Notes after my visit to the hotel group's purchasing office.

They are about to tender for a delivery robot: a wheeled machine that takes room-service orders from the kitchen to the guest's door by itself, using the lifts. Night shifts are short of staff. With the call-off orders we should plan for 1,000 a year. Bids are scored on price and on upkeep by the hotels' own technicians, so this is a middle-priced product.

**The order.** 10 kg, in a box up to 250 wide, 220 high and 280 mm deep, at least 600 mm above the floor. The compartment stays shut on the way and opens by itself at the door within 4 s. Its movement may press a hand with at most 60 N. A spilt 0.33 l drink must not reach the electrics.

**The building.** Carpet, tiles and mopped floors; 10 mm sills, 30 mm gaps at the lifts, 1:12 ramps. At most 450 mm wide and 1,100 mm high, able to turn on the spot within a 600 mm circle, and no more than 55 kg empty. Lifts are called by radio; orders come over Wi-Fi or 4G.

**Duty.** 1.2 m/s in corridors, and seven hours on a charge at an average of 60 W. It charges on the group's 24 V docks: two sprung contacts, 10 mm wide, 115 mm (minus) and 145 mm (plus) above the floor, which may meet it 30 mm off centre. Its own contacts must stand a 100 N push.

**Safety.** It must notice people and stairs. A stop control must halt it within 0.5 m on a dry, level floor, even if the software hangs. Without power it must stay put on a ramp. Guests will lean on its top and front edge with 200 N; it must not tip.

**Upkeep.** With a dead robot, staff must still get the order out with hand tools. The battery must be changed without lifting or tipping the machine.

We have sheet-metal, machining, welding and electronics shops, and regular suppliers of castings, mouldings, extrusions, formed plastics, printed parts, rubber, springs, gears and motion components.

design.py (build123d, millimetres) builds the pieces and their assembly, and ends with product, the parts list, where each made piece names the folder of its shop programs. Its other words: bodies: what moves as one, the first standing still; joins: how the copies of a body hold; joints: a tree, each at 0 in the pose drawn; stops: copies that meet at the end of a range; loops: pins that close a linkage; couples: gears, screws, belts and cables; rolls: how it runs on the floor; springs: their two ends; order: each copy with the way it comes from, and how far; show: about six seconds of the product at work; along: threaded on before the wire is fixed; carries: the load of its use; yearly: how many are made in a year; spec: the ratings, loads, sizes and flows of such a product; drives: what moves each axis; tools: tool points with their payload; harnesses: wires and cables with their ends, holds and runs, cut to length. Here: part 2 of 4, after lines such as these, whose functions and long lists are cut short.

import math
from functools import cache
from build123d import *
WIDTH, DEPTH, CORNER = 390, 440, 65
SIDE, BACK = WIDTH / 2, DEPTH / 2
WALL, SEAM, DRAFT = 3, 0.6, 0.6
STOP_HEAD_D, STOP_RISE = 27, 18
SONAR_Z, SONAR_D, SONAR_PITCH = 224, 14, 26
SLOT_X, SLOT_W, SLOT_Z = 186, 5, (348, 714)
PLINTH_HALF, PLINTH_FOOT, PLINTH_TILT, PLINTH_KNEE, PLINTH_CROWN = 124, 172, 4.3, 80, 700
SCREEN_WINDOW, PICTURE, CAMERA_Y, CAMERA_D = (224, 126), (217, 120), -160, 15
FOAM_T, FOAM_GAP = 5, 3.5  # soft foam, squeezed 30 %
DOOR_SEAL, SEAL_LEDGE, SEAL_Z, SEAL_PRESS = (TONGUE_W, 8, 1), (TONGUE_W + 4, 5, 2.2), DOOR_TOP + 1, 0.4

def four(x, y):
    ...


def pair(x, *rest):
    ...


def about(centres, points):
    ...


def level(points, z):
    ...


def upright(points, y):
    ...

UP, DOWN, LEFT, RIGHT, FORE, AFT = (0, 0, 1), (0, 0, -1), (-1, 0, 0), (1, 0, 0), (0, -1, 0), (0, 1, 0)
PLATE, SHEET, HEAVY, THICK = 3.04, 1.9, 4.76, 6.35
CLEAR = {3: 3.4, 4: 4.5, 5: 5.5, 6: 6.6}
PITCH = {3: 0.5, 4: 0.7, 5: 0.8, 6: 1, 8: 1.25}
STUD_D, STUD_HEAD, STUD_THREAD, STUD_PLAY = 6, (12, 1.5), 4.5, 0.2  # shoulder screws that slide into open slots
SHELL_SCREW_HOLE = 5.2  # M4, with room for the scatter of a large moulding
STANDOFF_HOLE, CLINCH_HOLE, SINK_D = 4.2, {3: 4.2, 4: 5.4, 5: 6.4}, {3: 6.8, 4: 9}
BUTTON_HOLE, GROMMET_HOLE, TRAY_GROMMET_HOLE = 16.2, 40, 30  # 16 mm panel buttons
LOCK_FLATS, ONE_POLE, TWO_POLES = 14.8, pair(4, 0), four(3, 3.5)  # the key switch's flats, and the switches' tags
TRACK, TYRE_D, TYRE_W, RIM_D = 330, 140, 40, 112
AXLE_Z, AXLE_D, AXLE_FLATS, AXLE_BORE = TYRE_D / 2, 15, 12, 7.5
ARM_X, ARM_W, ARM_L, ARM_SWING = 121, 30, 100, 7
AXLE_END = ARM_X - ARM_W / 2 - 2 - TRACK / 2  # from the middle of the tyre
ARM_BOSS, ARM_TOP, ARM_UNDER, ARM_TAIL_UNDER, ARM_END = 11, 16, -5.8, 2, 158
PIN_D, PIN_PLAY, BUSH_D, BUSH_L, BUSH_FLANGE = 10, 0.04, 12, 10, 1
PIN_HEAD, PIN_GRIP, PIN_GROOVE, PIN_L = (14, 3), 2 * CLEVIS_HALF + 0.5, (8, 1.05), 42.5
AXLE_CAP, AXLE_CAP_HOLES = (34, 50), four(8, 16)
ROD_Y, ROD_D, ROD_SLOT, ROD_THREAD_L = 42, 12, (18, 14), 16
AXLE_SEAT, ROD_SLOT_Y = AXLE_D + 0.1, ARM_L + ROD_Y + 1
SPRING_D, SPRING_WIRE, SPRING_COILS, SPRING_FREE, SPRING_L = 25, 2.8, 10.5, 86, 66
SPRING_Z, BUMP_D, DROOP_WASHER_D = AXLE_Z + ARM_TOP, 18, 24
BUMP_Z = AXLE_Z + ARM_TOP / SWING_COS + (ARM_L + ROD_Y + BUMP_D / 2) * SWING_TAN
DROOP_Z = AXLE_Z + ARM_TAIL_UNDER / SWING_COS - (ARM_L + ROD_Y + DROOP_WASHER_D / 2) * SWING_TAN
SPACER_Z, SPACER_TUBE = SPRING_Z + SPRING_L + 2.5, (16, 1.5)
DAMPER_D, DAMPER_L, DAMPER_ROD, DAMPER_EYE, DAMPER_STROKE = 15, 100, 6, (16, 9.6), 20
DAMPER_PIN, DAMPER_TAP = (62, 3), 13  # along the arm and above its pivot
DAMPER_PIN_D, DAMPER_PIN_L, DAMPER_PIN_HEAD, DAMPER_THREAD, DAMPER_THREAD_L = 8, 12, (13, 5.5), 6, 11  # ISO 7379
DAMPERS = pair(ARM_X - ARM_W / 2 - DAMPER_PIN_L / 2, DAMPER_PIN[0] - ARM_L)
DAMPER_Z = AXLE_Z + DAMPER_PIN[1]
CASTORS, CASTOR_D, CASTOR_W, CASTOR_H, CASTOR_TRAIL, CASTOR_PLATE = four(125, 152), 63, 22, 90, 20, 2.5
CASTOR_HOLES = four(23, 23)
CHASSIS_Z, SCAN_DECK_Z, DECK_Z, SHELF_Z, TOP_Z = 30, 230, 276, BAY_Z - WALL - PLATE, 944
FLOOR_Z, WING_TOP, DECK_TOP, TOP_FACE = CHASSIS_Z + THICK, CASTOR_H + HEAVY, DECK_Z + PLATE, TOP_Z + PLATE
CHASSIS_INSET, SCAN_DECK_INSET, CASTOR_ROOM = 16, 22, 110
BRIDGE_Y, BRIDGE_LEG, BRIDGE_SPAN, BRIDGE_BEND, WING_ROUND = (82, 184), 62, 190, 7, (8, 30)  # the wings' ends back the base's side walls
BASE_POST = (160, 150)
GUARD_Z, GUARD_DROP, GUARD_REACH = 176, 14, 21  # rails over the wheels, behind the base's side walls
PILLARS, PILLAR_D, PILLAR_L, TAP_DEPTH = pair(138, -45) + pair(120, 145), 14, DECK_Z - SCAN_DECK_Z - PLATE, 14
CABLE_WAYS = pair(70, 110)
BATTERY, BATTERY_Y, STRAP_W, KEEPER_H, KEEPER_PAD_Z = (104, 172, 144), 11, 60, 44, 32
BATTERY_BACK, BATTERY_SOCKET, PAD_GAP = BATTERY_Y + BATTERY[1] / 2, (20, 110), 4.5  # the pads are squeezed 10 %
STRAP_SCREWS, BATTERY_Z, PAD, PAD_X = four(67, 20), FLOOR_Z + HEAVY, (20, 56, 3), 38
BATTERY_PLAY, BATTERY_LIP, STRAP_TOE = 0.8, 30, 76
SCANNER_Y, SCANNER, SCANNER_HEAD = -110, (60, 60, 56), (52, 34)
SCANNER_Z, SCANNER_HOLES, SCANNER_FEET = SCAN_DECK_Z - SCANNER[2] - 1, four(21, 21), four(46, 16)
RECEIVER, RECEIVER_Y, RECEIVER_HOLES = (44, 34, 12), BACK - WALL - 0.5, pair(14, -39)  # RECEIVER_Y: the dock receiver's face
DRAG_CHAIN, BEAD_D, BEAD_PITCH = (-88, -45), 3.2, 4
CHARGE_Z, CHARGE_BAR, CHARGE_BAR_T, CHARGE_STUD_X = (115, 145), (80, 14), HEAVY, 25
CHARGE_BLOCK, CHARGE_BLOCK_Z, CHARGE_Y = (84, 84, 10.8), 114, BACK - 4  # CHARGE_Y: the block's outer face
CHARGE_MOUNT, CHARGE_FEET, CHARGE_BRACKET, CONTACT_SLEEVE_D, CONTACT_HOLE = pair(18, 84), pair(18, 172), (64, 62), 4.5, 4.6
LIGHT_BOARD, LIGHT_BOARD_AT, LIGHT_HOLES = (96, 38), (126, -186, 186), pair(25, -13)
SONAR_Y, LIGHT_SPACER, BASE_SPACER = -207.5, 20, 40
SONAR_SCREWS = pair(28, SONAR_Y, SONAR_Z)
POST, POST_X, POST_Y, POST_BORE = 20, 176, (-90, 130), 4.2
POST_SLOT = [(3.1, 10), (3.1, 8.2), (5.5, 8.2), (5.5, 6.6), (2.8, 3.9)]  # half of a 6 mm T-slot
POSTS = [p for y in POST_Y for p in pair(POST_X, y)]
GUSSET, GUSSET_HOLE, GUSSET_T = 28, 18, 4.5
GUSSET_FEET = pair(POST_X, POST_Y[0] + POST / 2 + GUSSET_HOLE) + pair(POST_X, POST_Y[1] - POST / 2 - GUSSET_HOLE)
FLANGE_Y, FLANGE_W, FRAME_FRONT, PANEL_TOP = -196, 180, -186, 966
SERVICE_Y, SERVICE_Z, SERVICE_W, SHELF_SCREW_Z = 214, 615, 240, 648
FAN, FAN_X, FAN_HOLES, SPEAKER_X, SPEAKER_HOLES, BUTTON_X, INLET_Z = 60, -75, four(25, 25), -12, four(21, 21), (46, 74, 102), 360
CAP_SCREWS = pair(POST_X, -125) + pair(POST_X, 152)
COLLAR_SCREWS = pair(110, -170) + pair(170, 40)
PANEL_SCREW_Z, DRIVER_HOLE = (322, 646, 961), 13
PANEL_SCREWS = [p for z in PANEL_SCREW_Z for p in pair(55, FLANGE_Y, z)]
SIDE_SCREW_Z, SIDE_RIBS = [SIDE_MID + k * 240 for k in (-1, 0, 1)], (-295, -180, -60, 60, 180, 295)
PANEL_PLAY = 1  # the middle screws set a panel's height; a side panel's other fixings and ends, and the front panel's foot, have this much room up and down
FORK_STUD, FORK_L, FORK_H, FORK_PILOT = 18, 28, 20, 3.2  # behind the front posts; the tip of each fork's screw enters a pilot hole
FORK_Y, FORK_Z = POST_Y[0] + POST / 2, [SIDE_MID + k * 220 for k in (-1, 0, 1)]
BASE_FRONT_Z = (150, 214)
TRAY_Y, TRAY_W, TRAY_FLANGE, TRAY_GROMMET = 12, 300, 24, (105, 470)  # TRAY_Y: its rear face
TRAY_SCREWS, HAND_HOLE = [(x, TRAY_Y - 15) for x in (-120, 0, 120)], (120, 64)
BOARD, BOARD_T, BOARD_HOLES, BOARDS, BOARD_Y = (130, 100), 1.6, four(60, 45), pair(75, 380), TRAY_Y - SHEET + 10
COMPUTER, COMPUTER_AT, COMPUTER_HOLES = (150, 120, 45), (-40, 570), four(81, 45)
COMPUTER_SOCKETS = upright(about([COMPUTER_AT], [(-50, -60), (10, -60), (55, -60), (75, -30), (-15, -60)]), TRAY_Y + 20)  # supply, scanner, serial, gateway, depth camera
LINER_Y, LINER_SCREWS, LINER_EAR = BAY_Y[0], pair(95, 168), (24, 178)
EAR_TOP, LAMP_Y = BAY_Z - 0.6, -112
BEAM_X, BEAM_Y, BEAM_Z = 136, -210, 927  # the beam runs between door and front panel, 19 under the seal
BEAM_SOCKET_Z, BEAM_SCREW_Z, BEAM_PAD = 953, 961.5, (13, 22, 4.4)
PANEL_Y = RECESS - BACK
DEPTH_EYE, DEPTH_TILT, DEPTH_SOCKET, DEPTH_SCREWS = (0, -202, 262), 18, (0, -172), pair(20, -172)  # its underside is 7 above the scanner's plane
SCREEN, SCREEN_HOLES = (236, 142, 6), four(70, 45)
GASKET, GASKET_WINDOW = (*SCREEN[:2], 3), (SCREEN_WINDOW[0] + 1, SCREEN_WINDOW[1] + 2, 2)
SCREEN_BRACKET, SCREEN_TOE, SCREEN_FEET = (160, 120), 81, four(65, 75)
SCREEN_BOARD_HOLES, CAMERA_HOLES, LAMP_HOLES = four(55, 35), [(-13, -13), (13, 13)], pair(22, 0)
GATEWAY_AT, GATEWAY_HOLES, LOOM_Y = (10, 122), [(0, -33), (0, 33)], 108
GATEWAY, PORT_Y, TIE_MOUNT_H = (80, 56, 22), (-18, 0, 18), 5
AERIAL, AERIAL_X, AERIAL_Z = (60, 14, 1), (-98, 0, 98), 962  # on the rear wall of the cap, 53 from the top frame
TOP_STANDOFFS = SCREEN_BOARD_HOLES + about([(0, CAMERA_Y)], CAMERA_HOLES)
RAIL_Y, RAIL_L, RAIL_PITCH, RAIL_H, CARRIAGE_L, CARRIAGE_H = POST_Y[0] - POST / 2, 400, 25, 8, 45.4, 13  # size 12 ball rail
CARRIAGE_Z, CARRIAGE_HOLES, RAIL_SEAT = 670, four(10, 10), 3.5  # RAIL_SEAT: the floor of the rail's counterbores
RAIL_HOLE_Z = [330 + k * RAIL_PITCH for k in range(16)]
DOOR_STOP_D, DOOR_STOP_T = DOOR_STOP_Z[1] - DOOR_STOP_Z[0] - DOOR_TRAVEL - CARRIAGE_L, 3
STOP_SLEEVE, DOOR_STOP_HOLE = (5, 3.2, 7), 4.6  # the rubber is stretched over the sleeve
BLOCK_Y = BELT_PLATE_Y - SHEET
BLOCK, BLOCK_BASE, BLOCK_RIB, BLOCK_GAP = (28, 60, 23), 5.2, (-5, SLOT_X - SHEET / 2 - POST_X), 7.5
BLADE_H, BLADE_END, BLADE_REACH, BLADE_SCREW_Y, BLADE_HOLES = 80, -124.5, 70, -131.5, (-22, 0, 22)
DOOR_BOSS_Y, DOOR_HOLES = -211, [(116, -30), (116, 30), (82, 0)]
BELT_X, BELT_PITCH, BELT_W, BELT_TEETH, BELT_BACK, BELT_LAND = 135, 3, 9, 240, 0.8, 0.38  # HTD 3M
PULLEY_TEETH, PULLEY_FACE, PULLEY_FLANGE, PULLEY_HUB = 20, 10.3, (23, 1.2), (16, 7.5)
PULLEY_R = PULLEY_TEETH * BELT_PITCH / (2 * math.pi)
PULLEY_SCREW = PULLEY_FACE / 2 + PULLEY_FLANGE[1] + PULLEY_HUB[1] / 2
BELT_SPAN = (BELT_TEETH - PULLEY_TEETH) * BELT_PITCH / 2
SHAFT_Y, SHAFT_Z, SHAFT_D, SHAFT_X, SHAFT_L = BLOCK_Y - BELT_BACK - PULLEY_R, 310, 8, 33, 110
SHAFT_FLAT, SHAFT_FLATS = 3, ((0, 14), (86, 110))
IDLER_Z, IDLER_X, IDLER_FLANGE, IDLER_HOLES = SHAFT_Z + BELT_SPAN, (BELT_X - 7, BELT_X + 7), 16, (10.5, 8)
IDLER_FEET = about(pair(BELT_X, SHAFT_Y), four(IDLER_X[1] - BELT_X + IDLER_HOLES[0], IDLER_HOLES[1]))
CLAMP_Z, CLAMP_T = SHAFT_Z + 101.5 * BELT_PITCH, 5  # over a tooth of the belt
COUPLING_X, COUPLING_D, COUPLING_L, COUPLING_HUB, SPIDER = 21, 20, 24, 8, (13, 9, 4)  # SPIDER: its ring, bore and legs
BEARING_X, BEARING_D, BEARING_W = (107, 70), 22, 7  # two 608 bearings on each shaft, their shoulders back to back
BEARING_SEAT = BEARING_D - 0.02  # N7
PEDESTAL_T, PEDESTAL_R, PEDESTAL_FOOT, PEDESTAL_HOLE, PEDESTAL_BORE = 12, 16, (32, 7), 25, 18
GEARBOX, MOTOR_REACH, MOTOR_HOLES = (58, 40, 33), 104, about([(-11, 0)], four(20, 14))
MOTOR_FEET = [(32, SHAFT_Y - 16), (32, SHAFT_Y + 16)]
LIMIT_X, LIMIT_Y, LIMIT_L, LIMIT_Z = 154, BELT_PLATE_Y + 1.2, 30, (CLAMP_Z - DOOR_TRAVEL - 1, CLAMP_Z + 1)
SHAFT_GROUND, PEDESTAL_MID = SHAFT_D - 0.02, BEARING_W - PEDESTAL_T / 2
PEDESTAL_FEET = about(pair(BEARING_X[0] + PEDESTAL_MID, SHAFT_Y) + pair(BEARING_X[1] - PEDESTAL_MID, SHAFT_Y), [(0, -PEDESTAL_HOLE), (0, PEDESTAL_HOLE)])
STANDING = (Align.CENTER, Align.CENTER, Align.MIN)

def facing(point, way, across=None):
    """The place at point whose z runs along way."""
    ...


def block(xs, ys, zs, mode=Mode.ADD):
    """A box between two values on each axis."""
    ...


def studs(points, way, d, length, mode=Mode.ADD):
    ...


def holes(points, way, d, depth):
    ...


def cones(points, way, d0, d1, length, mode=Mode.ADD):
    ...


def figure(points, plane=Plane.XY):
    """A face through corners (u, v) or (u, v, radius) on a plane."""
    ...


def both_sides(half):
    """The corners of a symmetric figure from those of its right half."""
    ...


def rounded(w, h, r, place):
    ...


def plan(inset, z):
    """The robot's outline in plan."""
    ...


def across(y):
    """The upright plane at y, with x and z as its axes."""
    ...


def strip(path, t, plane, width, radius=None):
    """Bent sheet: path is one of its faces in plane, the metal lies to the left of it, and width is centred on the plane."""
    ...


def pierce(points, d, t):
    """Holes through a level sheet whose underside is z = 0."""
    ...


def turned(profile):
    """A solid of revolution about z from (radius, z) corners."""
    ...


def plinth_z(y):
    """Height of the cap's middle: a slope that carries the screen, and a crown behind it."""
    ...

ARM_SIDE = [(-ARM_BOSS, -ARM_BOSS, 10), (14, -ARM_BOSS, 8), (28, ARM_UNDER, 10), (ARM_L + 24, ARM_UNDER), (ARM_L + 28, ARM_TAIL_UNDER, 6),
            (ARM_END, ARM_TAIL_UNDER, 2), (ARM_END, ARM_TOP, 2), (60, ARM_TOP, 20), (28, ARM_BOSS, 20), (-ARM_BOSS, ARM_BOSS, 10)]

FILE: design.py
def make_suspension_arm():
    """About the pivot."""
    with BuildPart() as arm:
        extrude(figure(ARM_SIDE, Plane.YZ), amount=ARM_W / 2, both=True)
        holes([(-ARM_W / 2, 0, 0)], RIGHT, BUSH_D, ARM_W)
        chamfer([e for e in arm.edges().filter_by(GeomType.CIRCLE) if e.is_closed], 0.4)
        block((-ARM_W, ARM_W), (ARM_L - AXLE_SEAT / 2, ARM_L + AXLE_SEAT / 2), (ARM_UNDER, AXLE_FLATS / 2), Mode.SUBTRACT)
        holes(level(about([(0, ARM_L)], AXLE_CAP_HOLES), ARM_TOP), DOWN, 6, 30)
        holes([(-ARM_W / 2, *DAMPER_PIN)], RIGHT, DAMPER_THREAD - PITCH[DAMPER_THREAD], ARM_W)
        holes([(x, *DAMPER_PIN) for x in (-ARM_W / 2, ARM_W / 2 - DAMPER_TAP)], RIGHT, DAMPER_THREAD, DAMPER_TAP)  # for the damper's pin, on either side
        with BuildSketch(Plane.XY.offset(ARM_TOP)), Locations((0, ROD_SLOT_Y)):
            SlotOverall(*ROD_SLOT, rotation=90)
        extrude(amount=-20, mode=Mode.SUBTRACT)
    return arm.part


def make_axle_cap():
    with BuildPart() as cap:
        extrude(rounded(*AXLE_CAP, 4, Pos()), amount=THICK)
        pierce(AXLE_CAP_HOLES, CLEAR[6], THICK)
    return cap.part


def make_pivot_pin():
    """The head bears on z = 0."""
    r, (head_d, head_h), (groove_d, groove_w) = (PIN_D - PIN_PLAY) / 2, PIN_HEAD, PIN_GROOVE
    with BuildPart() as pin:
        turned([(0, -head_h), (head_d / 2, -head_h), (head_d / 2, 0), (r, 0), (r, PIN_GRIP), (groove_d / 2, PIN_GRIP), (groove_d / 2, PIN_GRIP + groove_w),
                (r, PIN_GRIP + groove_w), (r, PIN_L - 0.8), (r - 0.8, PIN_L), (0, PIN_L)])  # groove for DIN 6799 8
    return pin.part


def tapped_end(z, way, d=6):
    """A blind thread in the end of a round piece, with its drilled run-out."""
    core = d - PITCH[d]
    holes([(0, 0, z)], way, d, TAP_DEPTH)
    holes([(0, 0, z)], way, core, TAP_DEPTH + 4)
    cones([(0, 0, z + way[2] * (TAP_DEPTH + 4))], way, core, 0, 0.3 * core, Mode.SUBTRACT)


def make_spring_rod():
    """The shoulder for the droop washer is z = 0."""
    r, length = ROD_D / 2, SCAN_DECK_Z - DROOP_Z
    with BuildPart() as rod:
        turned([(0, -ROD_THREAD_L), (3, -ROD_THREAD_L), (4, 1 - ROD_THREAD_L), (4, 0), (r, 0), (r, length), (0, length)])
        tapped_end(length, DOWN)
    return rod.part


def ring(outer, inner, length):
    with BuildPart() as tube:
        Cylinder(outer / 2, length, align=STANDING)
        Cylinder(inner / 2, length, align=STANDING, mode=Mode.SUBTRACT)
    return tube.part


def make_spring():
    return ring(SPRING_D, SPRING_D - 2 * SPRING_WIRE, SPRING_L)


def make_spring_spacer():
    return ring(SPACER_TUBE[0], SPACER_TUBE[0] - 2 * SPACER_TUBE[1], SCAN_DECK_Z - SPACER_Z)


def make_bump_sleeve():
    return ring(BUMP_D, ROD_D - 0.2, SPRING_Z + SPRING_L - BUMP_Z)


def post_outline():
    """The corners of the 20 x 20 section."""
    side = [(POST / 2 - 0.8, POST / 2), *both_sides(POST_SLOT), (0.8 - POST / 2, POST / 2)]
    return [(c * x - s * y, s * x + c * y) for c, s in ((1, 0), (0, 1), (-1, 0), (0, -1)) for x, y in side]


def post(length, cross_holes, way):
    with BuildPart() as profile:
        extrude(figure(post_outline()), amount=length)
        holes([(0, 0, 0)], UP, POST_BORE, length)
        holes([(0, 0, 0), (0, 0, length - TAP_DEPTH)], UP, 5, TAP_DEPTH)
        holes([Vector(0, 0, z) - Vector(way) * POST / 2 for z in cross_holes], way, CLEAR[4], POST)
    return profile.part


def make_base_post():
    return post(SCAN_DECK_Z - WING_TOP, [z - WING_TOP for z in BASE_FRONT_Z], AFT)


def make_side_rail():
    """Drawn as the right one, about its screws on the posts' outer faces."""
    with BuildPart() as rail:
        strip([(0, 8), (0, -GUARD_DROP), (GUARD_REACH, -GUARD_DROP)], SHEET, Plane.XZ, 2 * BASE_POST[1] + 14)
        holes([(0, s * BASE_POST[1], 0) for s in (-1, 1)], RIGHT, CLEAR[3], SHEET)
    return rail.part


def make_scanner_deck():
    with BuildPart() as deck:
        extrude(plan(SCAN_DECK_INSET, 0), amount=PLATE)
        pierce([(0, SCANNER_Y)], SCANNER_HEAD[0] + 2, PLATE)
        pierce(about([(0, SCANNER_Y)], SCANNER_FEET) + about([(0, RECEIVER_Y)], RECEIVER_HOLES), 3, PLATE)
        pierce(four(*BASE_POST), CLEAR[5], PLATE)
        pierce(PILLARS + DAMPERS + pair(ARM_X, ROD_Y), CLEAR[6], PLATE)
        pierce(CABLE_WAYS, GROMMET_HOLE, PLATE)
    return deck.part


def make_scanner_bracket():
    """The scanner stands on z = 0."""
    leg, top, foot = SCANNER[0] / 2 + 3, SCAN_DECK_Z - SCANNER_Z, 55
    with BuildPart() as bracket:
        strip([(foot, top), (leg, top), (leg, 0), (-leg, 0), (-leg, top), (-foot, top)], SHEET, Plane.XZ, SCANNER[1] - 4)
        holes(level(SCANNER_HOLES, 0), DOWN, CLEAR[3], SHEET)
        holes(level(SCANNER_FEET, top), DOWN, CLEAR[3], SHEET)
    return bracket.part


def make_pillar():
    with BuildPart() as pillar:
        Cylinder(PILLAR_D / 2, PILLAR_L, align=STANDING)
        chamfer(pillar.edges().filter_by(GeomType.CIRCLE), 0.5)
        tapped_end(0, UP)
        tapped_end(PILLAR_L, DOWN)
    return pillar.part


def make_battery_tray():
    """Open at the back, and level with the bridge's floor."""
    lip, half = BRIDGE_Y[0] - 1, BATTERY[0] / 2 - 4
    with BuildPart() as tray:
        strip([(-lip, BATTERY_LIP), (-lip, 0), (lip, 0)], HEAVY, Plane.YZ, 2 * half)
        extrude(rounded(2 * STRAP_TOE, STRAP_W, 4, Pos()), amount=HEAVY)
        fillet([e for e in tray.edges().filter_by(Axis.Z) if math.isclose(abs(e.center().X), half) and abs(e.center().Y) < STRAP_W], 10)
        pierce(STRAP_SCREWS, CLEAR[5], HEAVY)
    return tray.part


def make_battery_strap():
    """Drawn as the right one: it hooks over the battery's edge."""
    leg, top = BATTERY[0] / 2 + BATTERY_PLAY, BATTERY[2] + PAD_GAP
    with BuildPart() as strap:
        strip([(PAD_X - PAD[0] / 2 - 1, top), (leg, top), (leg, 0), (STRAP_TOE, 0)], SHEET, Plane.XZ, STRAP_W)
        pierce(STRAP_SCREWS[1::2], CLEAR[5], SHEET)
    return strap.part


def make_battery_pad():
    with BuildPart() as pad:
        extrude(rounded(*PAD, Pos()), amount=FOAM_T)
    return pad.part


def make_charging_bracket():
    """A channel: its rear face, y = 0, carries the charging block, and its front leg keeps the battery in."""
    y = CHARGE_Y - CHARGE_BLOCK[2]
    keeper = BATTERY_BACK + PAD_GAP - y
    with BuildPart() as bracket:
        strip([(keeper, KEEPER_H), (keeper, 0), (0, 0), (0, CHARGE_BRACKET[1])], PLATE, Plane.YZ, CHARGE_BRACKET[0])
        pierce(about([(0, -y)], CHARGE_FEET), CLEAR[4], PLATE)
        holes(upright(about([(0, -BATTERY_Z)], CHARGE_MOUNT), 0), FORE, CLINCH_HOLE[4], PLATE)
    return bracket.part


CHARGE_STUDS = [p for z in CHARGE_Z for p in pair(CHARGE_STUD_X, z)]


def make_charging_block():
    with BuildPart() as insulator:
        extrude(rounded(*CHARGE_BLOCK[:2], 5, Pos()), amount=CHARGE_BLOCK[2])
        pierce(about([(0, -CHARGE_BLOCK_Z)], CHARGE_STUDS), CONTACT_HOLE, CHARGE_BLOCK[2])
        with Locations(*level(about([(0, -CHARGE_BLOCK_Z)], CHARGE_MOUNT), CHARGE_BLOCK[2])):
            CounterSinkHole(CLEAR[4] / 2, SINK_D[4] / 2, CHARGE_BLOCK[2], 90)
    return insulator.part


def make_charging_bar():
    with BuildPart() as bar:
        extrude(rounded(*CHARGE_BAR, 3, Pos()), amount=CHARGE_BAR_T)
        pierce(pair(CHARGE_STUD_X, 0), 3, CHARGE_BAR_T)
    return bar.part


# ---- Upper frame
def make_body_deck():
    z = PANEL_SCREW_Z[0] - DECK_Z
    with BuildPart() as deck:
        extrude(figure(both_sides([(SIDE - 7, FRAME_FRONT, 40), (SIDE - 7, BACK - 15, 55)])), amount=PLATE)
        strip([(FLANGE_Y, z + 9), (FLANGE_Y, 0), (FRAME_FRONT, 0)], PLATE, Plane.YZ, FLANGE_W)
        with BuildSketch(across(FLANGE_Y)), Locations(*[(x, z) for x, _, _ in PANEL_SCREWS[:2]]):
            SlotCenterToCenter(2 * PANEL_PLAY, CLEAR[4], rotation=90)
        extrude(amount=-PLATE, mode=Mode.SUBTRACT)
        pierce(POSTS, CLEAR[5], PLATE)
        pierce(PILLARS, CLEAR[6], PLATE)
        pierce(COLLAR_SCREWS, CLEAR[4], PLATE)
        pierce(DEPTH_SCREWS, CLEAR[3], PLATE)
        pierce([DEPTH_SOCKET], 12, PLATE)
        pierce(GUSSET_FEET, CLINCH_HOLE[5], PLATE)
        pierce(TRAY_SCREWS + MOTOR_FEET + PEDESTAL_FEET, CLINCH_HOLE[4], PLATE)
        pierce(CABLE_WAYS, GROMMET_HOLE, PLATE)
    return deck.part


def make_body_post():
    heights = [z - DECK_TOP for z in SIDE_SCREW_Z]
    with BuildPart() as column:
        add(post(TOP_Z - DECK_TOP, heights[1:2], RIGHT))
        with BuildSketch(Plane.YZ), Locations(*[(0, z) for z in heights[::2]]):
            SlotCenterToCenter(2 * PANEL_PLAY, CLEAR[4], rotation=90)
        extrude(amount=POST / 2, both=True, mode=Mode.SUBTRACT)
        holes([(0, POST / 2, z - DECK_TOP) for z in FORK_Z], FORE, FORK_PILOT, POST / 2)
    return column.part


def make_shelf():
    """Carries the bay; its long rear flange is the service panel."""
    side, flat, z = POST_X - POST / 2, IDLER_X[1] + IDLER_FLANGE, SERVICE_Z - SHELF_Z
    with BuildPart() as shelf:
        extrude(figure(both_sides([(flat, FRAME_FRONT, 10), (flat, 156, 6), (SERVICE_W / 2, 156, 6), (SERVICE_W / 2, 200)])), amount=PLATE)
        strip([(side, SHELF_SCREW_Z - SHELF_Z - 9), (side, PLATE), (flat, PLATE)], PLATE, across(sum(POST_Y) / 2), POST_Y[1] - POST_Y[0] + 18)
        mirror(about=Plane.YZ)
        strip([(FRAME_FRONT, PLATE), (FLANGE_Y, PLATE), (FLANGE_Y, PANEL_SCREW_Z[1] - SHELF_Z - 9)], PLATE, Plane.YZ, FLANGE_W)
        strip([(SERVICE_Y, z - 37), (SERVICE_Y, PLATE), (200, PLATE)], PLATE, Plane.YZ, SERVICE_W)
        holes([(-side, y, SHELF_SCREW_Z - SHELF_Z) for y in POST_Y], RIGHT, CLEAR[5], 2 * side)
        holes([(x, y, z - SHELF_Z) for x, y, z in PANEL_SCREWS[2:4]], AFT, CLINCH_HOLE[4], PLATE)
        for points, d in (([(FAN_X, z)], FAN - 3), (about([(FAN_X, z)], FAN_HOLES), CLINCH_HOLE[4]), ([(SPEAKER_X, z)], 46), (about([(SPEAKER_X, z)], SPEAKER_HOLES), 3),
                          ([(x, z) for x in BUTTON_X[:2]], BUTTON_HOLE)):
            holes(upright(points, SERVICE_Y), FORE, d, PLATE)
        with BuildSketch(across(SERVICE_Y)), Locations((BUTTON_X[2], z)):  # two flats keep the key switch from turning
            Circle(BUTTON_HOLE / 2)
            Rectangle(LOCK_FLATS + 0.2, 2 * BUTTON_HOLE, mode=Mode.INTERSECT)
        extrude(amount=PLATE, mode=Mode.SUBTRACT)
        pierce(LINER_SCREWS, CLINCH_HOLE[4], PLATE)
        with Locations(*level(TRAY_SCREWS + IDLER_FEET, PLATE)):
            CounterSinkHole(CLEAR[3] / 2, SINK_D[3] / 2, PLATE, 90)
    return shelf.part


def make_top_frame():
    z, side = PANEL_SCREW_Z[2] - TOP_Z, POST_X + POST / 2 + 1
    with BuildPart() as frame:
        extrude(figure(both_sides([(150, FRAME_FRONT, 5), (side, -140, 5), (side, 163, 8)])), amount=PLATE)
        strip([(FLANGE_Y, z + 6.5), (FLANGE_Y, 0), (FRAME_FRONT, 0)], PLATE, Plane.YZ, FLANGE_W)
        extrude(rounded(64, 34, 8, Pos(side, LOOM_Y - 6)), amount=PLATE, mode=Mode.SUBTRACT)  # the loom comes up here
        holes([(x, y, z) for x, y, _ in PANEL_SCREWS[:2]], AFT, CLINCH_HOLE[4], PLATE)
        pierce(POSTS, CLEAR[5], PLATE)
        pierce(CAP_SCREWS, SHELL_SCREW_HOLE, PLATE)
        pierce([(0, LAMP_Y)], 26, PLATE)
        pierce(SCREEN_FEET + about([(0, LAMP_Y)], LAMP_HOLES) + about([GATEWAY_AT], GATEWAY_HOLES), 3, PLATE)
        pierce(TOP_STANDOFFS, STANDOFF_HOLE, PLATE)
    return frame.part


def make_electronics_tray():
    """Its rear face is y = 0, and it stands on z = 0."""
    height = SHELF_Z - DECK_TOP
    on_tray = lambda points: upright(about([(0, -DECK_TOP)], points), 0)
    with BuildPart() as tray:
        strip([(-TRAY_FLANGE, 0), (0, 0), (0, height), (-TRAY_FLANGE, height)], SHEET, Plane.YZ, TRAY_W)
        pierce(about([(0, -TRAY_Y)], TRAY_SCREWS), CLEAR[4], SHEET)
        holes(level(about([(0, -TRAY_Y)], TRAY_SCREWS), height), DOWN, CLINCH_HOLE[3], SHEET)
        holes(on_tray(about(BOARDS, BOARD_HOLES)), FORE, STANDOFF_HOLE, SHEET)
        holes(on_tray(about([COMPUTER_AT], COMPUTER_HOLES)), FORE, CLINCH_HOLE[4], SHEET)
        holes(on_tray([TRAY_GROMMET]), FORE, TRAY_GROMMET_HOLE, SHEET)
        holes(on_tray([(x, z) for x, _, z in PANEL_SCREWS[:2]]), FORE, DRIVER_HOLE, SHEET)  # a driver reaches the front panel's lower screws
        extrude(rounded(*HAND_HOLE, 20, Plane.XZ.location * Pos(-10, TRAY_GROMMET[1] - DECK_TOP)), amount=SHEET, mode=Mode.SUBTRACT)
    return tray.part


def make_panel_fork():
    """About the rear outer edge of the right front post: a side panel's stud slides forward into it."""
    r = STUD_D / 2 + PANEL_PLAY
    slot = [(FORK_L + 1, r + 2.5), (FORK_L - 4, r), (FORK_STUD - r - 0.5, r, 2.5)]
    with BuildPart() as fork:
        strip([(2 - POST, 0), (0, 0), (0, FORK_L)], SHEET, Plane.XY, FORK_H)
        extrude(figure(slot + [(p[0], -p[1], *p[2:]) for p in slot[::-1]], Plane.YZ), amount=-SHEET, mode=Mode.SUBTRACT)
        holes([(-POST / 2, 0, 0)], AFT, CLEAR[3], SHEET)
    return fork.part


def under_cap(y, below):
    """The place on the screen's slope, so far below the cap's inner face."""
    return Pos(0, y, plinth_z(y) - WALL) * Rot(PLINTH_TILT, 0, 0) * Pos(0, 0, -below)


SCREEN_PLACE = under_cap(0, FOAM_GAP + SCREEN[2])
SCREEN_SEAT = Pos(0, 0, -TOP_FACE) * SCREEN_PLACE


def make_screen_bracket():
    front, rear = [(SCREEN_SEAT * Pos(0, s * SCREEN_BRACKET[1] / 2, 0)).position for s in (-1, 1)]
    with BuildPart() as bracket:
        strip([(SCREEN_TOE, SHEET), (rear.Y, SHEET), (rear.Y, rear.Z), (front.Y, front.Z), (front.Y, SHEET), (-SCREEN_TOE, SHEET)], SHEET, Plane.YZ, SCREEN_BRACKET[0])
        pierce(SCREEN_FEET, CLEAR[3], SHEET)
        with Locations(*[SCREEN_SEAT * Pos(x, y) for x, y in SCREEN_HOLES]):
            Cylinder(CLEAR[3] / 2, 3 * SHEET, mode=Mode.SUBTRACT)
    return bracket.part


def make_screen_gasket():
    with BuildPart() as gasket:
        with BuildSketch():
            RectangleRounded(*GASKET)
            RectangleRounded(*GASKET_WINDOW, mode=Mode.SUBTRACT)
        extrude(amount=FOAM_T)
    return gasket.part


# ---- Door drive
def make_door_bracket():
    """Drawn as the right one, about its mid-height: through the slot and round the corner to the door."""
    x = SLOT_X + SHEET / 2
    with BuildPart() as bracket:
        strip([(BLADE_REACH, DOOR_BOSS_Y), (x, DOOR_BOSS_Y), (x, BLADE_END)], SHEET, Plane.XY, BLADE_H, radius=CORNER - 10)
        holes(upright(DOOR_HOLES, DOOR_BOSS_Y), AFT, CLEAR[4], SHEET)
        holes([(x, BLADE_SCREW_Y, z) for z in BLADE_HOLES], LEFT, CLEAR[4], SHEET)
    return bracket.part


def make_carriage_block():
    """Lies on the belt plate at z = 0; the door's bracket is screwed to the +x side of its three teeth."""
    w, length, height = BLOCK
    with BuildPart() as carrier:
        Box(w, length, BLOCK_BASE, align=STANDING)
        block(BLOCK_RIB, (-length / 2, length / 2), (BLOCK_BASE, height))
        for _, y in CARRIAGE_HOLES[::2]:
            block((-w, w), (y - BLOCK_GAP / 2, y + BLOCK_GAP / 2), (BLOCK_BASE, height), Mode.SUBTRACT)
        pierce(CARRIAGE_HOLES, CLEAR[3], BLOCK_BASE)
        holes([(BLOCK_RIB[1], y, BLOCK_Y - BLADE_SCREW_Y) for y in BLADE_HOLES], LEFT, 4, w)
    return carrier.part


def make_belt_plate():
    """About the carriage's middle; it reaches down and inward to the belt, and is the limit switches' flag."""
    half, belt, drop = BLOCK[0] / 2, BELT_X - POST_X, CLAMP_Z - CARRIAGE_Z
    with BuildPart() as plate:
        extrude(figure([(half, 30, 3), (-half, 30, 3), (-half, drop + 12, 4), (belt - 15, drop + 12, 3), (belt - 15, drop - 12, 3), (half, drop - 12, 20)]), amount=SHEET)
        pierce(CARRIAGE_HOLES, CLEAR[3], SHEET)
        pierce(about([(belt, drop)], pair(10, 0)), CLINCH_HOLE[3], SHEET)
    return plate.part


def make_door_stop():
    return ring(DOOR_STOP_D, DOOR_STOP_HOLE, DOOR_STOP_T)


def make_door_seal():
    with BuildPart() as seal:
        extrude(rounded(*DOOR_SEAL, Pos()), amount=FOAM_T)
    return seal.part


def make_motor_bracket():
    """About the door shaft, on the gearbox's face x = 0."""
    low = DECK_TOP - SHAFT_Z
    with BuildPart() as bracket:
        strip([(0, 43), (0, low), (26, low)], SHEET, Plane.XZ, 48)
        holes([(0, 0, 0)], RIGHT, 14, SHEET)
        holes([(0, v, -u) for u, v in MOTOR_HOLES], RIGHT, CLEAR[4], SHEET)
        holes(level(about([(-GEARBOX[2] / 2, -SHAFT_Y)], MOTOR_FEET), low), UP, CLEAR[4], SHEET)
    return bracket.part


def make_door_shaft():
    with BuildPart() as shaft:
        Cylinder(SHAFT_GROUND / 2, SHAFT_L, align=STANDING)
        chamfer(shaft.edges().filter_by(GeomType.CIRCLE), 0.5)
        for span in SHAFT_FLATS:
            block((SHAFT_FLAT, SHAFT_D), (-SHAFT_D, SHAFT_D), span, Mode.SUBTRACT)
    return shaft.part


PEDESTAL_SIDE = both_sides([(PEDESTAL_FOOT[0], DECK_TOP - SHAFT_Z), (PEDESTAL_FOOT[0], DECK_TOP - SHAFT_Z + PEDESTAL_FOOT[1], 1),
                            (PEDESTAL_R, DECK_TOP - SHAFT_Z + PEDESTAL_FOOT[1], 5), (PEDESTAL_R, PEDESTAL_R, 14)])


def make_bearing_block():
    """About the shaft; the bearing's shoulder is z = 0."""
    with BuildPart() as pedestal:
        extrude(figure(PEDESTAL_SIDE, Plane.XY.offset(BEARING_W)), amount=-PEDESTAL_T)
        holes([(0, 0, BEARING_W)], DOWN, PEDESTAL_BORE, PEDESTAL_T)
        holes([(0, 0, 0)], UP, BEARING_SEAT, BEARING_W)
        cones([(0, 0, BEARING_W)], DOWN, BEARING_SEAT + 1, BEARING_SEAT, 0.5, Mode.SUBTRACT)
        holes(pair(PEDESTAL_HOLE, DECK_TOP - SHAFT_Z, PEDESTAL_MID), AFT, CLEAR[4], PEDESTAL_FOOT[1])
    return pedestal.part


def make_idler_bracket():
    """One of the two cheeks of an idler, about its axis; the slot sets the belt's tension."""
    top = SHELF_Z - IDLER_Z
    with BuildPart() as bracket:
        strip([(0, -9), (0, top), (-IDLER_FLANGE, top)], SHEET, Plane.XZ, 28)
        with BuildSketch(Plane.YZ):
            SlotCenterToCenter(4, CLEAR[5], rotation=90)
        extrude(amount=-SHEET, mode=Mode.SUBTRACT)
        holes(level(four(*IDLER_HOLES)[::2], top), DOWN, CLINCH_HOLE[3], SHEET)
    return bracket.part


def make_limit_tab():
    """About the front inner edge of the right front post."""
    x = LIMIT_X - POST_X + POST / 2
    with BuildPart() as tab:
        strip([(x - 10, 0), (0, 0), (0, POST)], SHEET, Plane.XY, 20)
        holes([(x, 0, 0)], AFT, 8.2, SHEET)
        holes([(0, POST / 2, 0)], LEFT, CLEAR[3], SHEET)
    return tab.part


# ---- Circuit boards. The nets of each plug are listed from pin 1.
BOARD_CORNER, BOARD_HOLE = 3, 3.2
PLUGS = {name: nets.split() for name, nets in {
    "battery": "GND VBAT",
    "charge": "VDOCK GND",
    "left wheel": "VBRAKE VLEFT GND BRAKE CANH CANL",
    "right wheel": "VBRAKE VRIGHT GND BRAKE CANH CANL",
    "link": "+12V GND VDOOR GND +24V_STOP COIL CANH CANL ENABLE FREED VOPEN DRIVE_ON DOCKED ICHARGE CHARGE_ON LIFT",
    "computer": "+12V_PC GND",
    "service": "VFUSED +24V +12V_FAN GND VSTOPPED VFREE FREED GND VSTOPPED VOPEN",
    "front": "+24V_STOP COIL STOP GND +5V TRIG ECHO GND +12V_AUX LIGHT +12V_AUX LIGHT",
    "floor": "+5V DROP_L GND +5V DROP_R GND +12V_UNITS GND BUMP GND",
    "rear": "+5V DROP_RL GND +5V DROP_RR GND +5V DOCK_IR GND BUMP_REAR GND NTC GND",
    "door": "MOTOR_A MOTOR_B +5V ENC_A ENC_B GND +12V_AUX OPEN GND +12V_AUX SHUT GND",
    "serial": "TXD RXD GND",
    "mast": "+12V_UNITS GND +12V_UNITS GND +12V_AUX LAMP +12V_AUX GND +12V_AUX BEAM GND",
    "light": "+12V_AUX LIGHT",
}.items()}

def bare_board(size, screws):
    with BuildPart() as board:
        extrude(rounded(*size, BOARD_CORNER, Pos()), amount=BOARD_T)
        pierce(screws, BOARD_HOLE, BOARD_T)
    return board.part


def make_power_board():
    return bare_board(BOARD, BOARD_HOLES)


def make_control_board():
    return bare_board(BOARD, BOARD_HOLES)


def make_light_board():
    return bare_board(LIGHT_BOARD, LIGHT_HOLES)


# ---- Bought units
def make_hub_stator():
    """The hub servo's axis is z, outward from the middle of its tyre: hollow axle, the wound stator with its driver, and the brake."""
    shoulder = ARM_X + ARM_W / 2 - TRACK / 2
    with BuildPart() as stator:
        turned([(0, 17), (8.5, 17), (8.5, 10), (11, 10), (11, 3), (30, 3), (30, 11), (47, 11), (47, -11), (30, -11), (30, -3), (11, -3), (11, -10), (8.5, -10),
                (8.5, shoulder + 2), (AXLE_D / 2, shoulder + 2), (AXLE_D / 2, AXLE_END), (AXLE_BORE / 2, AXLE_END), (AXLE_BORE / 2, 0), (0, 0)])
        with PolarLocations(42, 27):
            Box(12, 2.5, 30, mode=Mode.SUBTRACT)
        turned([(19, 3), (29, 3), (29, 14.7), (19, 14.7)])
        for s in (-1, 1):
            block((-10, 10), (s * AXLE_FLATS / 2, s * 10), (AXLE_END, shoulder + 2), Mode.SUBTRACT)
    return stator.part


def make_hub_rotor():
    half = [(15, 17), (15, 10), (18, 10), (18, 15), (47.6, 15)]
    with BuildPart() as rotor:
        turned([(0, 20), (44, 20), (48, 18), (RIM_D / 2, 18), (RIM_D / 2, -18), (48, -18), (44, -20), (9, -20), (9, -17), *[(r, -z) for r, z in half], *half[::-1],
                (12, 17), (12, 18), (0, 18)])
        with Locations((0, 0, 18), (0, 0, -18)), PolarLocations(52, 6):
            Cylinder(2.7, 3)  # the covers' screws
    return rotor.part


def make_hub_bearing():
    return ring(30, 17.1, 7)


def make_tyre():
    with BuildPart() as tyre:
        turned([(RIM_D / 2, -TYRE_W / 2), (TYRE_D / 2, -TYRE_W / 2, 6), (TYRE_D / 2, TYRE_W / 2, 6), (RIM_D / 2, TYRE_W / 2)])
        for z in (-7, 5):
            add(Pos(0, 0, z) * ring(TYRE_D + 2, TYRE_D - 4, 2), mode=Mode.SUBTRACT)
        with Locations((0, 0, -15), (0, 0, 15)), PolarLocations(TYRE_D / 2, 30, 3):
            Box(4, 2.5, 12, mode=Mode.SUBTRACT)
    return tyre.part


def make_castor_plate():
    with BuildPart() as plate:
        extrude(rounded(58, 58, 6, Pos()), amount=-CASTOR_PLATE)
        holes(level(CASTOR_HOLES, 0), DOWN, CLEAR[5], CASTOR_PLATE)
        turned([(0, -CASTOR_PLATE), (17, -CASTOR_PLATE), (21, -7), (4, -7), (4, -14.7), (7, -14.7), (6, -17), (0, -17)])  # upper race and king pin
    return plate.part


def make_castor_fork():
    axle, half = CASTOR_D / 2 - CASTOR_H, CASTOR_W / 2 + 2
    with BuildPart() as fork:
        extrude(figure([(-17, -12), (19, -12), (CASTOR_TRAIL + 10, axle - 8, 8), (CASTOR_TRAIL - 6, axle - 8, 8), (-17, -20)], Plane.YZ), amount=half + 2.5, both=True)
        block((-half, half), (-40, 40), (-CASTOR_H, -14.5), Mode.SUBTRACT)
        cones([(0, 0, -12)], UP, 44, 42, 4.8)
        holes([(0, 0, 0)], DOWN, 8.2, 16)
        studs([(-half - 5, CASTOR_TRAIL, axle), (half + 2.5, CASTOR_TRAIL, axle)], RIGHT, 11, 2.5)
        studs([(-half, CASTOR_TRAIL, axle)], RIGHT, 6, 2 * half)
    return fork.part


def make_castor_wheel():
    half = [(3.05, CASTOR_W / 2 + 1.8), (9, CASTOR_W / 2 + 1.8), (9, 5), (22, 5), (23, CASTOR_W / 2), (CASTOR_D / 2, CASTOR_W / 2, 6)]
    with BuildPart() as wheel:
        turned([*half, *[(p[0], -p[1], *p[2:]) for p in half[::-1]]])
    return wheel.part


def make_damper_body():
    """Hangs from its screw at the origin."""
    with BuildPart() as body:
        turned([(0, 0), (DAMPER_D / 2, 0), (DAMPER_D / 2, -DAMPER_L, 2), (0, -DAMPER_L)])
        holes([(0, 0, 0)], DOWN, 6, 12)
        holes([(0, 0, -DAMPER_L)], UP, DAMPER_ROD + 0.1, 30 + DAMPER_STROKE / 2)
    return body.part


def make_damper_rod():
    """About its eye."""
    d, width = DAMPER_EYE
    with BuildPart() as rod:
        Cylinder(DAMPER_ROD / 2, SCAN_DECK_Z - DAMPER_L + 30 - DAMPER_Z, align=STANDING)
        studs([(-width / 2, 0, 0)], RIGHT, d, width)
        with BuildSketch(Plane.YZ), Locations((-0.4, 0)):
            SlotCenterToCenter(1.2, DAMPER_PIN_D + 0.05)
        extrude(amount=width, both=True, mode=Mode.SUBTRACT)
    return rod.part


def make_bush():
    with BuildPart() as bush:
        turned([(PIN_D / 2, BUSH_FLANGE), (9, BUSH_FLANGE), (9, 0), (BUSH_D / 2, 0), (BUSH_D / 2, 1.8 - BUSH_L), (BUSH_D / 2 - 0.4, 1 - BUSH_L), (PIN_D / 2, 1 - BUSH_L)])
    return bush.part


def case(w, d, h, r, edge=0):
    """The housing of a bought unit, standing on z = 0."""
    body = Solid.extrude(rounded(w, d, r, Pos()), (0, 0, h))
    add(body.fillet(edge, [e for f in body.faces().filter_by(Axis.Z) for e in f.edges()]) if edge else body)


def make_battery():
    with BuildPart() as pack:
        case(*BATTERY, 6, 4)
        back, (x, z) = BATTERY[1] / 2, BATTERY_SOCKET
        with Locations(*pair(x, back, z)):
            Box(20, 6, 12)  # sockets: XT60, and the thermistor's
        strip([(36, back - 1), (30, back + 24), (-30, back + 24), (-36, back - 1)], 1.5, Plane.XY.offset(66), 20, radius=8)  # pull strap
    return pack.part


def make_scanner():
    (d, h), top = SCANNER_HEAD, SCANNER[2]
    with BuildPart() as scanner:
        case(*SCANNER, 6)
        turned([(0, top), (d / 2, top), (d / 2, top + 12), (d / 2 - 3, top + h, 3), (0, top + h)])
        pierce(SCANNER_HOLES, 3, 6)
    return scanner.part


def make_drop_sensor():
    """Looks down at its origin; its screw lies toward +x."""
    with BuildPart() as sensor:
        block((-6, 15), (-6, 6), (0, 3))
        block((-6, 6), (-6, 6), (3, 14))
        pierce([(0, 0)], 7, 1)
        pierce([(11, 0)], CLEAR[3], 3)
    return sensor.part


def make_depth_camera():
    """Hangs under the body deck and looks out of the scanner's gap; its origin lies between its two windows."""
    top, socket, lean = DECK_Z - DEPTH_EYE[2], DEPTH_SOCKET[1] - DEPTH_EYE[1], math.tan(math.radians(DEPTH_TILT))
    with BuildPart() as camera:
        extrude(figure([(5 * lean, -5), (38, -5, 2), (38, top), (-5 * lean, top), (-5 * lean, 5)], Plane.YZ), amount=30, both=True)
        holes(pair(12, 0, 0), (0, 1, lean), 7, 0.5)
        holes([(x, socket, top) for x, _ in DEPTH_SCREWS], DOWN, 3, 6)
        studs([(0, socket, top)], UP, 11.6, PLATE + 1)
    return camera.part


def make_dock_receiver():
    """Hangs under the scanner deck; its face is y = 0."""
    w, d, h = RECEIVER
    with BuildPart() as receiver:
        block((-w / 2, w / 2), (-d, 0), (-h, 0))
        block((-w / 2, w / 2), (-d - 10, -d), (-2, 0))
        with BuildSketch(across(0)), Locations((0, -h / 2)):
            SlotOverall(w - 4, h - 3)
        extrude(amount=-WALL)
        holes(level(RECEIVER_HOLES, 0), DOWN, CLEAR[3], 2)
    return receiver.part


def make_drag_chain():
    """It hangs from its lug, and its last beads trail on the floor."""
    x, low, hanging, trailing = 11, BEAD_D / 2 - CHASSIS_Z, 7, 5
    with BuildPart() as chain:
        block((-4, 14), (-4, 4), (-1, 0))
        holes([(0, 0, 0)], DOWN, CLEAR[4], 1)
        studs([(x, 0, low)], UP, 1, -low)
        studs([(x, 0, low)], AFT, 1, trailing * BEAD_PITCH)
        with Locations(*[(x, 0, low + k * BEAD_PITCH) for k in range(hanging)], *[(x, (k + 1) * BEAD_PITCH, low) for k in range(trailing)]):
            Sphere(BEAD_D / 2)
    return chain.part


def make_sonar():
    """Its board lies behind z = 0; the transducers look along +z."""
    with BuildPart() as sonar:
        block((-32, 32), (-8, 8), (-BOARD_T, 0))
        studs(pair(SONAR_PITCH / 2, 0, 0), UP, SONAR_D, BACK + SONAR_Y - 0.8)
        block((-6, 6), (-8, -1), (-7, -BOARD_T))  # socket
        holes([(x, 0, 0) for x, _, _ in SONAR_SCREWS], DOWN, 3.2, BOARD_T)
    return sonar.part


def make_stop_body():
    with BuildPart() as body:
        turned([(6.6, 3), (10, 3), (10, 0), (8, 0), (8, -10), (7.5, -10), (7.5, -24), (0, -24), (0, -5), (6.6, -5)])
        with Locations(*level(TWO_POLES, -27)):
            Box(2.8, 0.5, 6)
    return body.part


def make_stop_head():
    with BuildPart() as head:
        turned([(0, -1), (6.5, -1), (6.5, 7), (STOP_HEAD_D / 2, 7, 1), (STOP_HEAD_D / 2, STOP_RISE, 4), (0, STOP_RISE)])
        with Locations((0, 0, 12)), PolarLocations(STOP_HEAD_D / 2 + 0.7, 12):
            Cylinder(1.3, 14, mode=Mode.SUBTRACT)
    return head.part


def make_button_body(tags):
    with BuildPart() as body:
        turned([(6.1, 2), (8.2, 2), (9, 1.2), (9, 0), (8, 0), (8, -15), (7, -15), (7, -26), (0, -26), (0, -3), (6.1, -3)])
        with Locations(*level(tags, -29.5)):
            Box(0.5, 2.8, 7)
    return body.part


def make_button_cap():
    with BuildPart() as cap:
        turned([(0, -0.5), (6, -0.5), (6, 2.3, 0.3), (0, 2.3)])
    return cap.part


def make_key_switch():
    with BuildPart() as body:
        add(make_button_body(ONE_POLE))
        holes([(0, 0, 0)], DOWN, 12.2, 16)
        for s in (-1, 1):
            block((s * LOCK_FLATS / 2, s * 9), (-9, 9), (-15, 0), Mode.SUBTRACT)
    return body.part


def make_lock_barrel():
    """The staff carry its key."""
    with BuildPart() as barrel:
        turned([(0, -15.9), (6, -15.9), (6, 2.3, 0.3), (0, 2.3)])
        block((-0.8, 0.8), (-3, 3), (-14, 2.3), Mode.SUBTRACT)
    return barrel.part


def make_fan_frame():
    """It blows out through z = 0."""
    with BuildPart() as frame:
        case(FAN, FAN, 25, 4)
        pierce([(0, 0)], FAN - 3, 25)
        pierce(FAN_HOLES, 4.3, 25)
        Cylinder(15.5, 3, align=STANDING)
        with PolarLocations(22, 3):
            Box(15, 3.8, 3, align=STANDING)
    return frame.part


def make_fan_rotor():
    with BuildPart() as rotor:
        studs([(0, 0, 3.4)], UP, 31, 21)
        with Locations((0, 0, 14)), PolarLocations(19.5, 7):
            Box(14, 20, 1, rotation=(50, 0, 0))
    return rotor.part


def make_speaker():
    """It sounds through z = 0."""
    with BuildPart() as speaker:
        case(52, 52, 2, 5)
        turned([(0, 2), (23, 2), (17, 18), (20, 18), (20, 32), (0, 32)])
        with Locations((22, -5, 14), (22, 5, 14)):
            Box(12, 2.8, 0.5)  # tags
        cones([(0, 0, 0)], UP, 44, 16, 12, Mode.SUBTRACT)
        pierce(SPEAKER_HOLES, CLEAR[3], 2)
    return speaker.part


def make_computer():
    w, d, h = COMPUTER
    with BuildPart() as computer:
        case(w + 24, d - 10, 2, 4)
        case(w, d, h, 3)
        with Locations((0, 0, h)), GridLocations(9, 0, 15, 1):
            Box(5.5, d, 18, mode=Mode.SUBTRACT)  # fins
        pierce(COMPUTER_HOLES, CLEAR[4], 2)
        with Locations(*[facing((COMPUTER_AT[0] - x, z - COMPUTER_AT[1], y - TRAY_Y), way) for (x, y, z), way in zip(COMPUTER_SOCKETS, (FORE, FORE, FORE, LEFT, FORE))]):
            Box(16, 16, 2, mode=Mode.SUBTRACT)
    return computer.part


def make_screen_frame():
    with BuildPart() as frame:
        case(*SCREEN, 3)
        extrude(rounded(PICTURE[0] + 2.4, PICTURE[1] + 2.4, 0.5, Pos(0, 0, SCREEN[2])), amount=-1, mode=Mode.SUBTRACT)
        pierce(SCREEN_HOLES, 3, 4)
        block((-100, -92), (-12, 12), (-6, 0))  # socket
    return frame.part


def make_screen_glass():
    with BuildPart() as glass:
        extrude(rounded(*PICTURE, 0.5, Pos(0, 0, SCREEN[2])), amount=-1)
    return glass.part


def make_screen_board():
    with BuildPart() as board:
        case(120, 80, BOARD_T, 3)
        pierce(SCREEN_BOARD_HOLES, 3.2, BOARD_T)
        block((-18, 18), (-18, 18), (BOARD_T, 10))  # heat sink
        with Locations((0, 0, 10)), GridLocations(0, 4.5, 1, 7):
            Box(40, 2.5, 12, mode=Mode.SUBTRACT)
        for xs, ys, h in (((39, 60), (10, 26), 15), ((52, 60), (-18, -2), 8), ((-60, -52), (-13, 13), 8), ((-60, -52), (-29, -19), 8)):
            block(xs, ys, (BOARD_T, h))  # sockets
    return board.part


def make_camera():
    with BuildPart() as camera:
        case(32, 32, BOARD_T, 2)
        Box(16, 16, 8, align=STANDING)
        Cylinder(7, 16.5, align=STANDING)
        block((-16, -10), (-2, 8), (BOARD_T, 6.5))  # socket
        pierce(CAMERA_HOLES, 3.2, BOARD_T)
    return camera.part


def make_gateway():
    with BuildPart() as gateway:
        case(20, 74, 2, 3)
        case(*GATEWAY, 3)
        studs([(-GATEWAY[0] / 2, y, GATEWAY[2] / 2) for y in PORT_Y], LEFT, 6.35, 2)  # SMA sockets
        pierce(GATEWAY_HOLES, CLEAR[3], 2)
        with Locations(*[(GATEWAY[0] / 2, y, GATEWAY[2] / 2) for y in PORT_Y]):
            Box(2, 14, 14, mode=Mode.SUBTRACT)  # sockets
    return gateway.part


def make_aerial():
    """Stuck on z = 0."""
    with BuildPart() as aerial:
        case(*AERIAL, 2)
        block((-3, 3), (-2.5, 2.5), (0, 3))  # the lead's foot
    return aerial.part


def make_bay_lamp():
    with BuildPart() as lamp:
        case(52, 12, 2, 4)
        Cylinder(17, 8, align=STANDING)
        pierce(LAMP_HOLES, CLEAR[3], 2)
    return lamp.part


def make_beam_sensor():
    """Its back lies on the front panel, with its screw at the origin, and it looks along x."""
    drop = BEAM_Z - BEAM_SCREW_Z
    with BuildPart() as sensor:
        block((-4.5, 4.5), (-8.5, 0), (drop - 4, 3))
        holes([(0, 0, 0)], FORE, 3, 6.5)
        studs([(-5, BEAM_Y - PANEL_Y, drop)], RIGHT, 5, 10)
        studs([(0, 0, BEAM_SOCKET_Z - BEAM_SCREW_Z)], AFT, 8.6, BEAM_PAD[2] + 1)
    return sensor.part


def rail_bar(length, play):
    w, h = 6 + play, RAIL_H
    side = [(w, -play), (w, 0.45 * h), (w - 1, 0.58 * h), (w - 1, 0.68 * h), (w, 0.8 * h), (w, h + play)]
    return Solid.extrude(figure(both_sides(side), Plane.YZ.offset(-length / 2)), (length, 0, 0))


def make_rail():
    with BuildPart() as rail:
        add(rail_bar(RAIL_L, 0))
        with Locations((0, 0, RAIL_H)), GridLocations(RAIL_PITCH, 0, len(RAIL_HOLE_Z), 1):
            CounterBoreHole(1.75, 3, RAIL_H - RAIL_SEAT)
    return rail.part


def make_carriage():
    with BuildPart() as carriage:
        block((-16.2, 16.2), (-13.5, 13.5), (3, CARRIAGE_H))
        block((-CARRIAGE_L / 2, CARRIAGE_L / 2), (-13, 13), (3, CARRIAGE_H - 0.5))
        add(rail_bar(CARRIAGE_L, 0.15), mode=Mode.SUBTRACT)
        holes(level(CARRIAGE_HOLES, CARRIAGE_H), DOWN, 3, 3.5)
    return carriage.part


def make_door_motor():
    """The gearbox's face is z = 0; motor and encoder lie toward -x."""
    length, width, height = GEARBOX
    with BuildPart() as motor:
        extrude(rounded(length, width, 3, Pos(-11, 0)), amount=-height)
        Cylinder(6.5, 1, align=STANDING)
        studs([(-40, 0, -height / 2)], LEFT, 31.5, 52)
        studs([(-92, 0, -height / 2)], LEFT, 28, MOTOR_REACH - 92)
        block((-101, -95), (0, 18), (-height / 2 - 8, -height / 2 + 8))  # socket
        holes([(0, 0, 1)], DOWN, SHAFT_D + 0.1, height + 1)
        holes(level(MOTOR_HOLES, 0), DOWN, 4, 6)
    return motor.part


def make_motor_shaft():
    height = GEARBOX[2]
    with BuildPart() as shaft:
        studs([(0, 0, 15)], DOWN, SHAFT_GROUND, height + 30)
        chamfer(shaft.edges().filter_by(GeomType.CIRCLE), 0.4)
        for span in ((3, 15), (-height - 15, -height - 3)):
            block((-SHAFT_D, -SHAFT_FLAT), (-SHAFT_D, SHAFT_D), span, Mode.SUBTRACT)
    return shaft.part


def spider_outline():
    """The ring and the four legs of a jaw coupling's spider, between its hubs."""
    with BuildSketch(Plane.XY.offset(COUPLING_HUB)) as outline:
        Circle(SPIDER[0] / 2)
        with PolarLocations(0, 2, angular_range=180):
            Rectangle(COUPLING_D + 2, SPIDER[2])
    return outline.sketch.face()


def make_coupling():
    """One of the two hubs of a jaw coupling."""
    jaws = COUPLING_L - 2 * COUPLING_HUB
    with BuildPart() as hub:
        add(ring(COUPLING_D, SHAFT_D, COUPLING_HUB + jaws - 1))
        extrude(spider_outline(), amount=jaws, mode=Mode.SUBTRACT)
        for s in (-1, 1):
            block((0, s * COUPLING_D), (0, s * COUPLING_D), (COUPLING_HUB, COUPLING_L), Mode.SUBTRACT)
        holes([(0, 0, COUPLING_HUB / 2)], RIGHT, 4, COUPLING_D)
    return hub.part


def make_coupling_spider():
    with BuildPart() as spider:
        extrude(spider_outline(), amount=COUPLING_L - 2 * COUPLING_HUB)
        add(ring(COUPLING_D, SPIDER[1], COUPLING_L), mode=Mode.INTERSECT)
    return spider.part


def toothed_wheel():
    """Twenty HTD 3M teeth between flanges, about the belt's middle."""
    Cylinder(PULLEY_R - BELT_LAND, PULLEY_FACE)
    with PolarLocations(PULLEY_R - BELT_LAND - 0.3, PULLEY_TEETH, 180 / PULLEY_TEETH):
        Cylinder(1, PULLEY_FACE, mode=Mode.SUBTRACT)
    studs([(0, 0, PULLEY_FACE / 2), (0, 0, -PULLEY_FACE / 2 - PULLEY_FLANGE[1])], UP, *PULLEY_FLANGE)


def make_pulley():
    with BuildPart() as pulley:
        toothed_wheel()
        studs([(0, 0, -PULLEY_FACE / 2 - PULLEY_FLANGE[1])], DOWN, *PULLEY_HUB)
        Hole(SHAFT_D / 2)
        holes([(0, 0, -PULLEY_SCREW)], RIGHT, 4, PULLEY_HUB[0])
    return pulley.part


def make_idler():
    with BuildPart() as idler:
        toothed_wheel()
        Hole(4.55)
    return idler.part


def make_idler_sleeve():
    return ring(9, 5.1, IDLER_X[1] - IDLER_X[0])


def belt_point(s, out):
    """The point s along the belt's pitch line, and so far outside it."""
    half = BELT_TEETH * BELT_PITCH / 2
    turn = max(s % half - BELT_SPAN, 0) / PULLEY_R
    x, y = min(s % half, BELT_SPAN) + (PULLEY_R + out) * math.sin(turn), (PULLEY_R + out) * math.cos(turn)
    return (x, y) if s < half else (BELT_SPAN - x, -y)


def make_belt():
    tooth = [(-0.9, 0), (-0.5, 1.1), (0.5, 1.1), (0.9, 0)]
    with BuildPart() as belt:
        with BuildSketch(Plane.XY.offset(-BELT_W / 2)):
            with Locations((BELT_SPAN / 2, 0)):
                SlotCenterToCenter(BELT_SPAN, 2 * (PULLEY_R + BELT_BACK))
        extrude(amount=BELT_W)
        inside = [(*belt_point((k + 0.5) * BELT_PITCH + u, -BELT_LAND - deep), -BELT_W) for k in range(BELT_TEETH) for u, deep in tooth]
        extrude(Face(Wire.make_polygon(inside)), amount=2 * BELT_W, dir=UP, mode=Mode.SUBTRACT)
    return belt.part


def make_belt_clamp():
    """Lies on the belt plate at z = 0, over the belt, which runs along y."""
    with BuildPart() as clamp:
        Box(30, 18, CLAMP_T, align=STANDING)
        Box(BELT_W + 0.6, 18, BELT_BACK + BELT_LAND, align=STANDING, mode=Mode.SUBTRACT)
        with GridLocations(0, BELT_PITCH, 1, 7):
            Box(BELT_W + 0.6, 2, 2.4, align=STANDING, mode=Mode.SUBTRACT)
        pierce(pair(10, 0), CLEAR[3], CLAMP_T)
    return clamp.part


def make_bearing_inner():
    return ring(12.5, SHAFT_D, BEARING_W)


def make_bearing_outer():
    return ring(BEARING_D, 12.7, BEARING_W)


def make_limit_switch():
    with BuildPart() as switch:
        Cylinder(4, LIMIT_L, align=STANDING)
    return switch.part


def make_gusset():
    """Stands on z = 0 against the post at y = 0."""
    with BuildPart() as gusset:
        extrude(figure([(0, 0), (GUSSET, 0), (GUSSET, GUSSET_T), (GUSSET_T, GUSSET), (0, GUSSET)], Plane.YZ), amount=POST / 2 - 0.5, both=True)
        block((-7, 7), (GUSSET_T, GUSSET), (GUSSET_T, GUSSET), Mode.SUBTRACT)
        pierce([(0, GUSSET_HOLE)], CLEAR[5], GUSSET_T)
        holes([(0, 0, GUSSET_HOLE)], AFT, CLEAR[5], GUSSET_T)
    return gusset.part


def make_grommet(hole, panel):
    r = hole / 2
    with BuildPart() as grommet:
        turned([(r - 3.5, -2, 1), (r + 3, -2, 1), (r + 3, 0), (r, 0), (r, panel), (r + 3, panel), (r + 3, panel + 2, 1), (r - 3.5, panel + 2, 1)])
    return grommet.part


def make_tie_mount():
    """Stuck on z = 0; the bundle runs along x over its bridge."""
    with BuildPart() as mount:
        case(19, 19, 1.5, 2)
        block((-4, 4), (-2.5, 2.5), (1.5, TIE_MOUNT_H))
        block((-2.5, 2.5), (-3, 3), (1.5, 3.5), Mode.SUBTRACT)
    return mount.part


# ---- Standard parts
SPACER_STUD, SPACER_THREAD = 5, 8
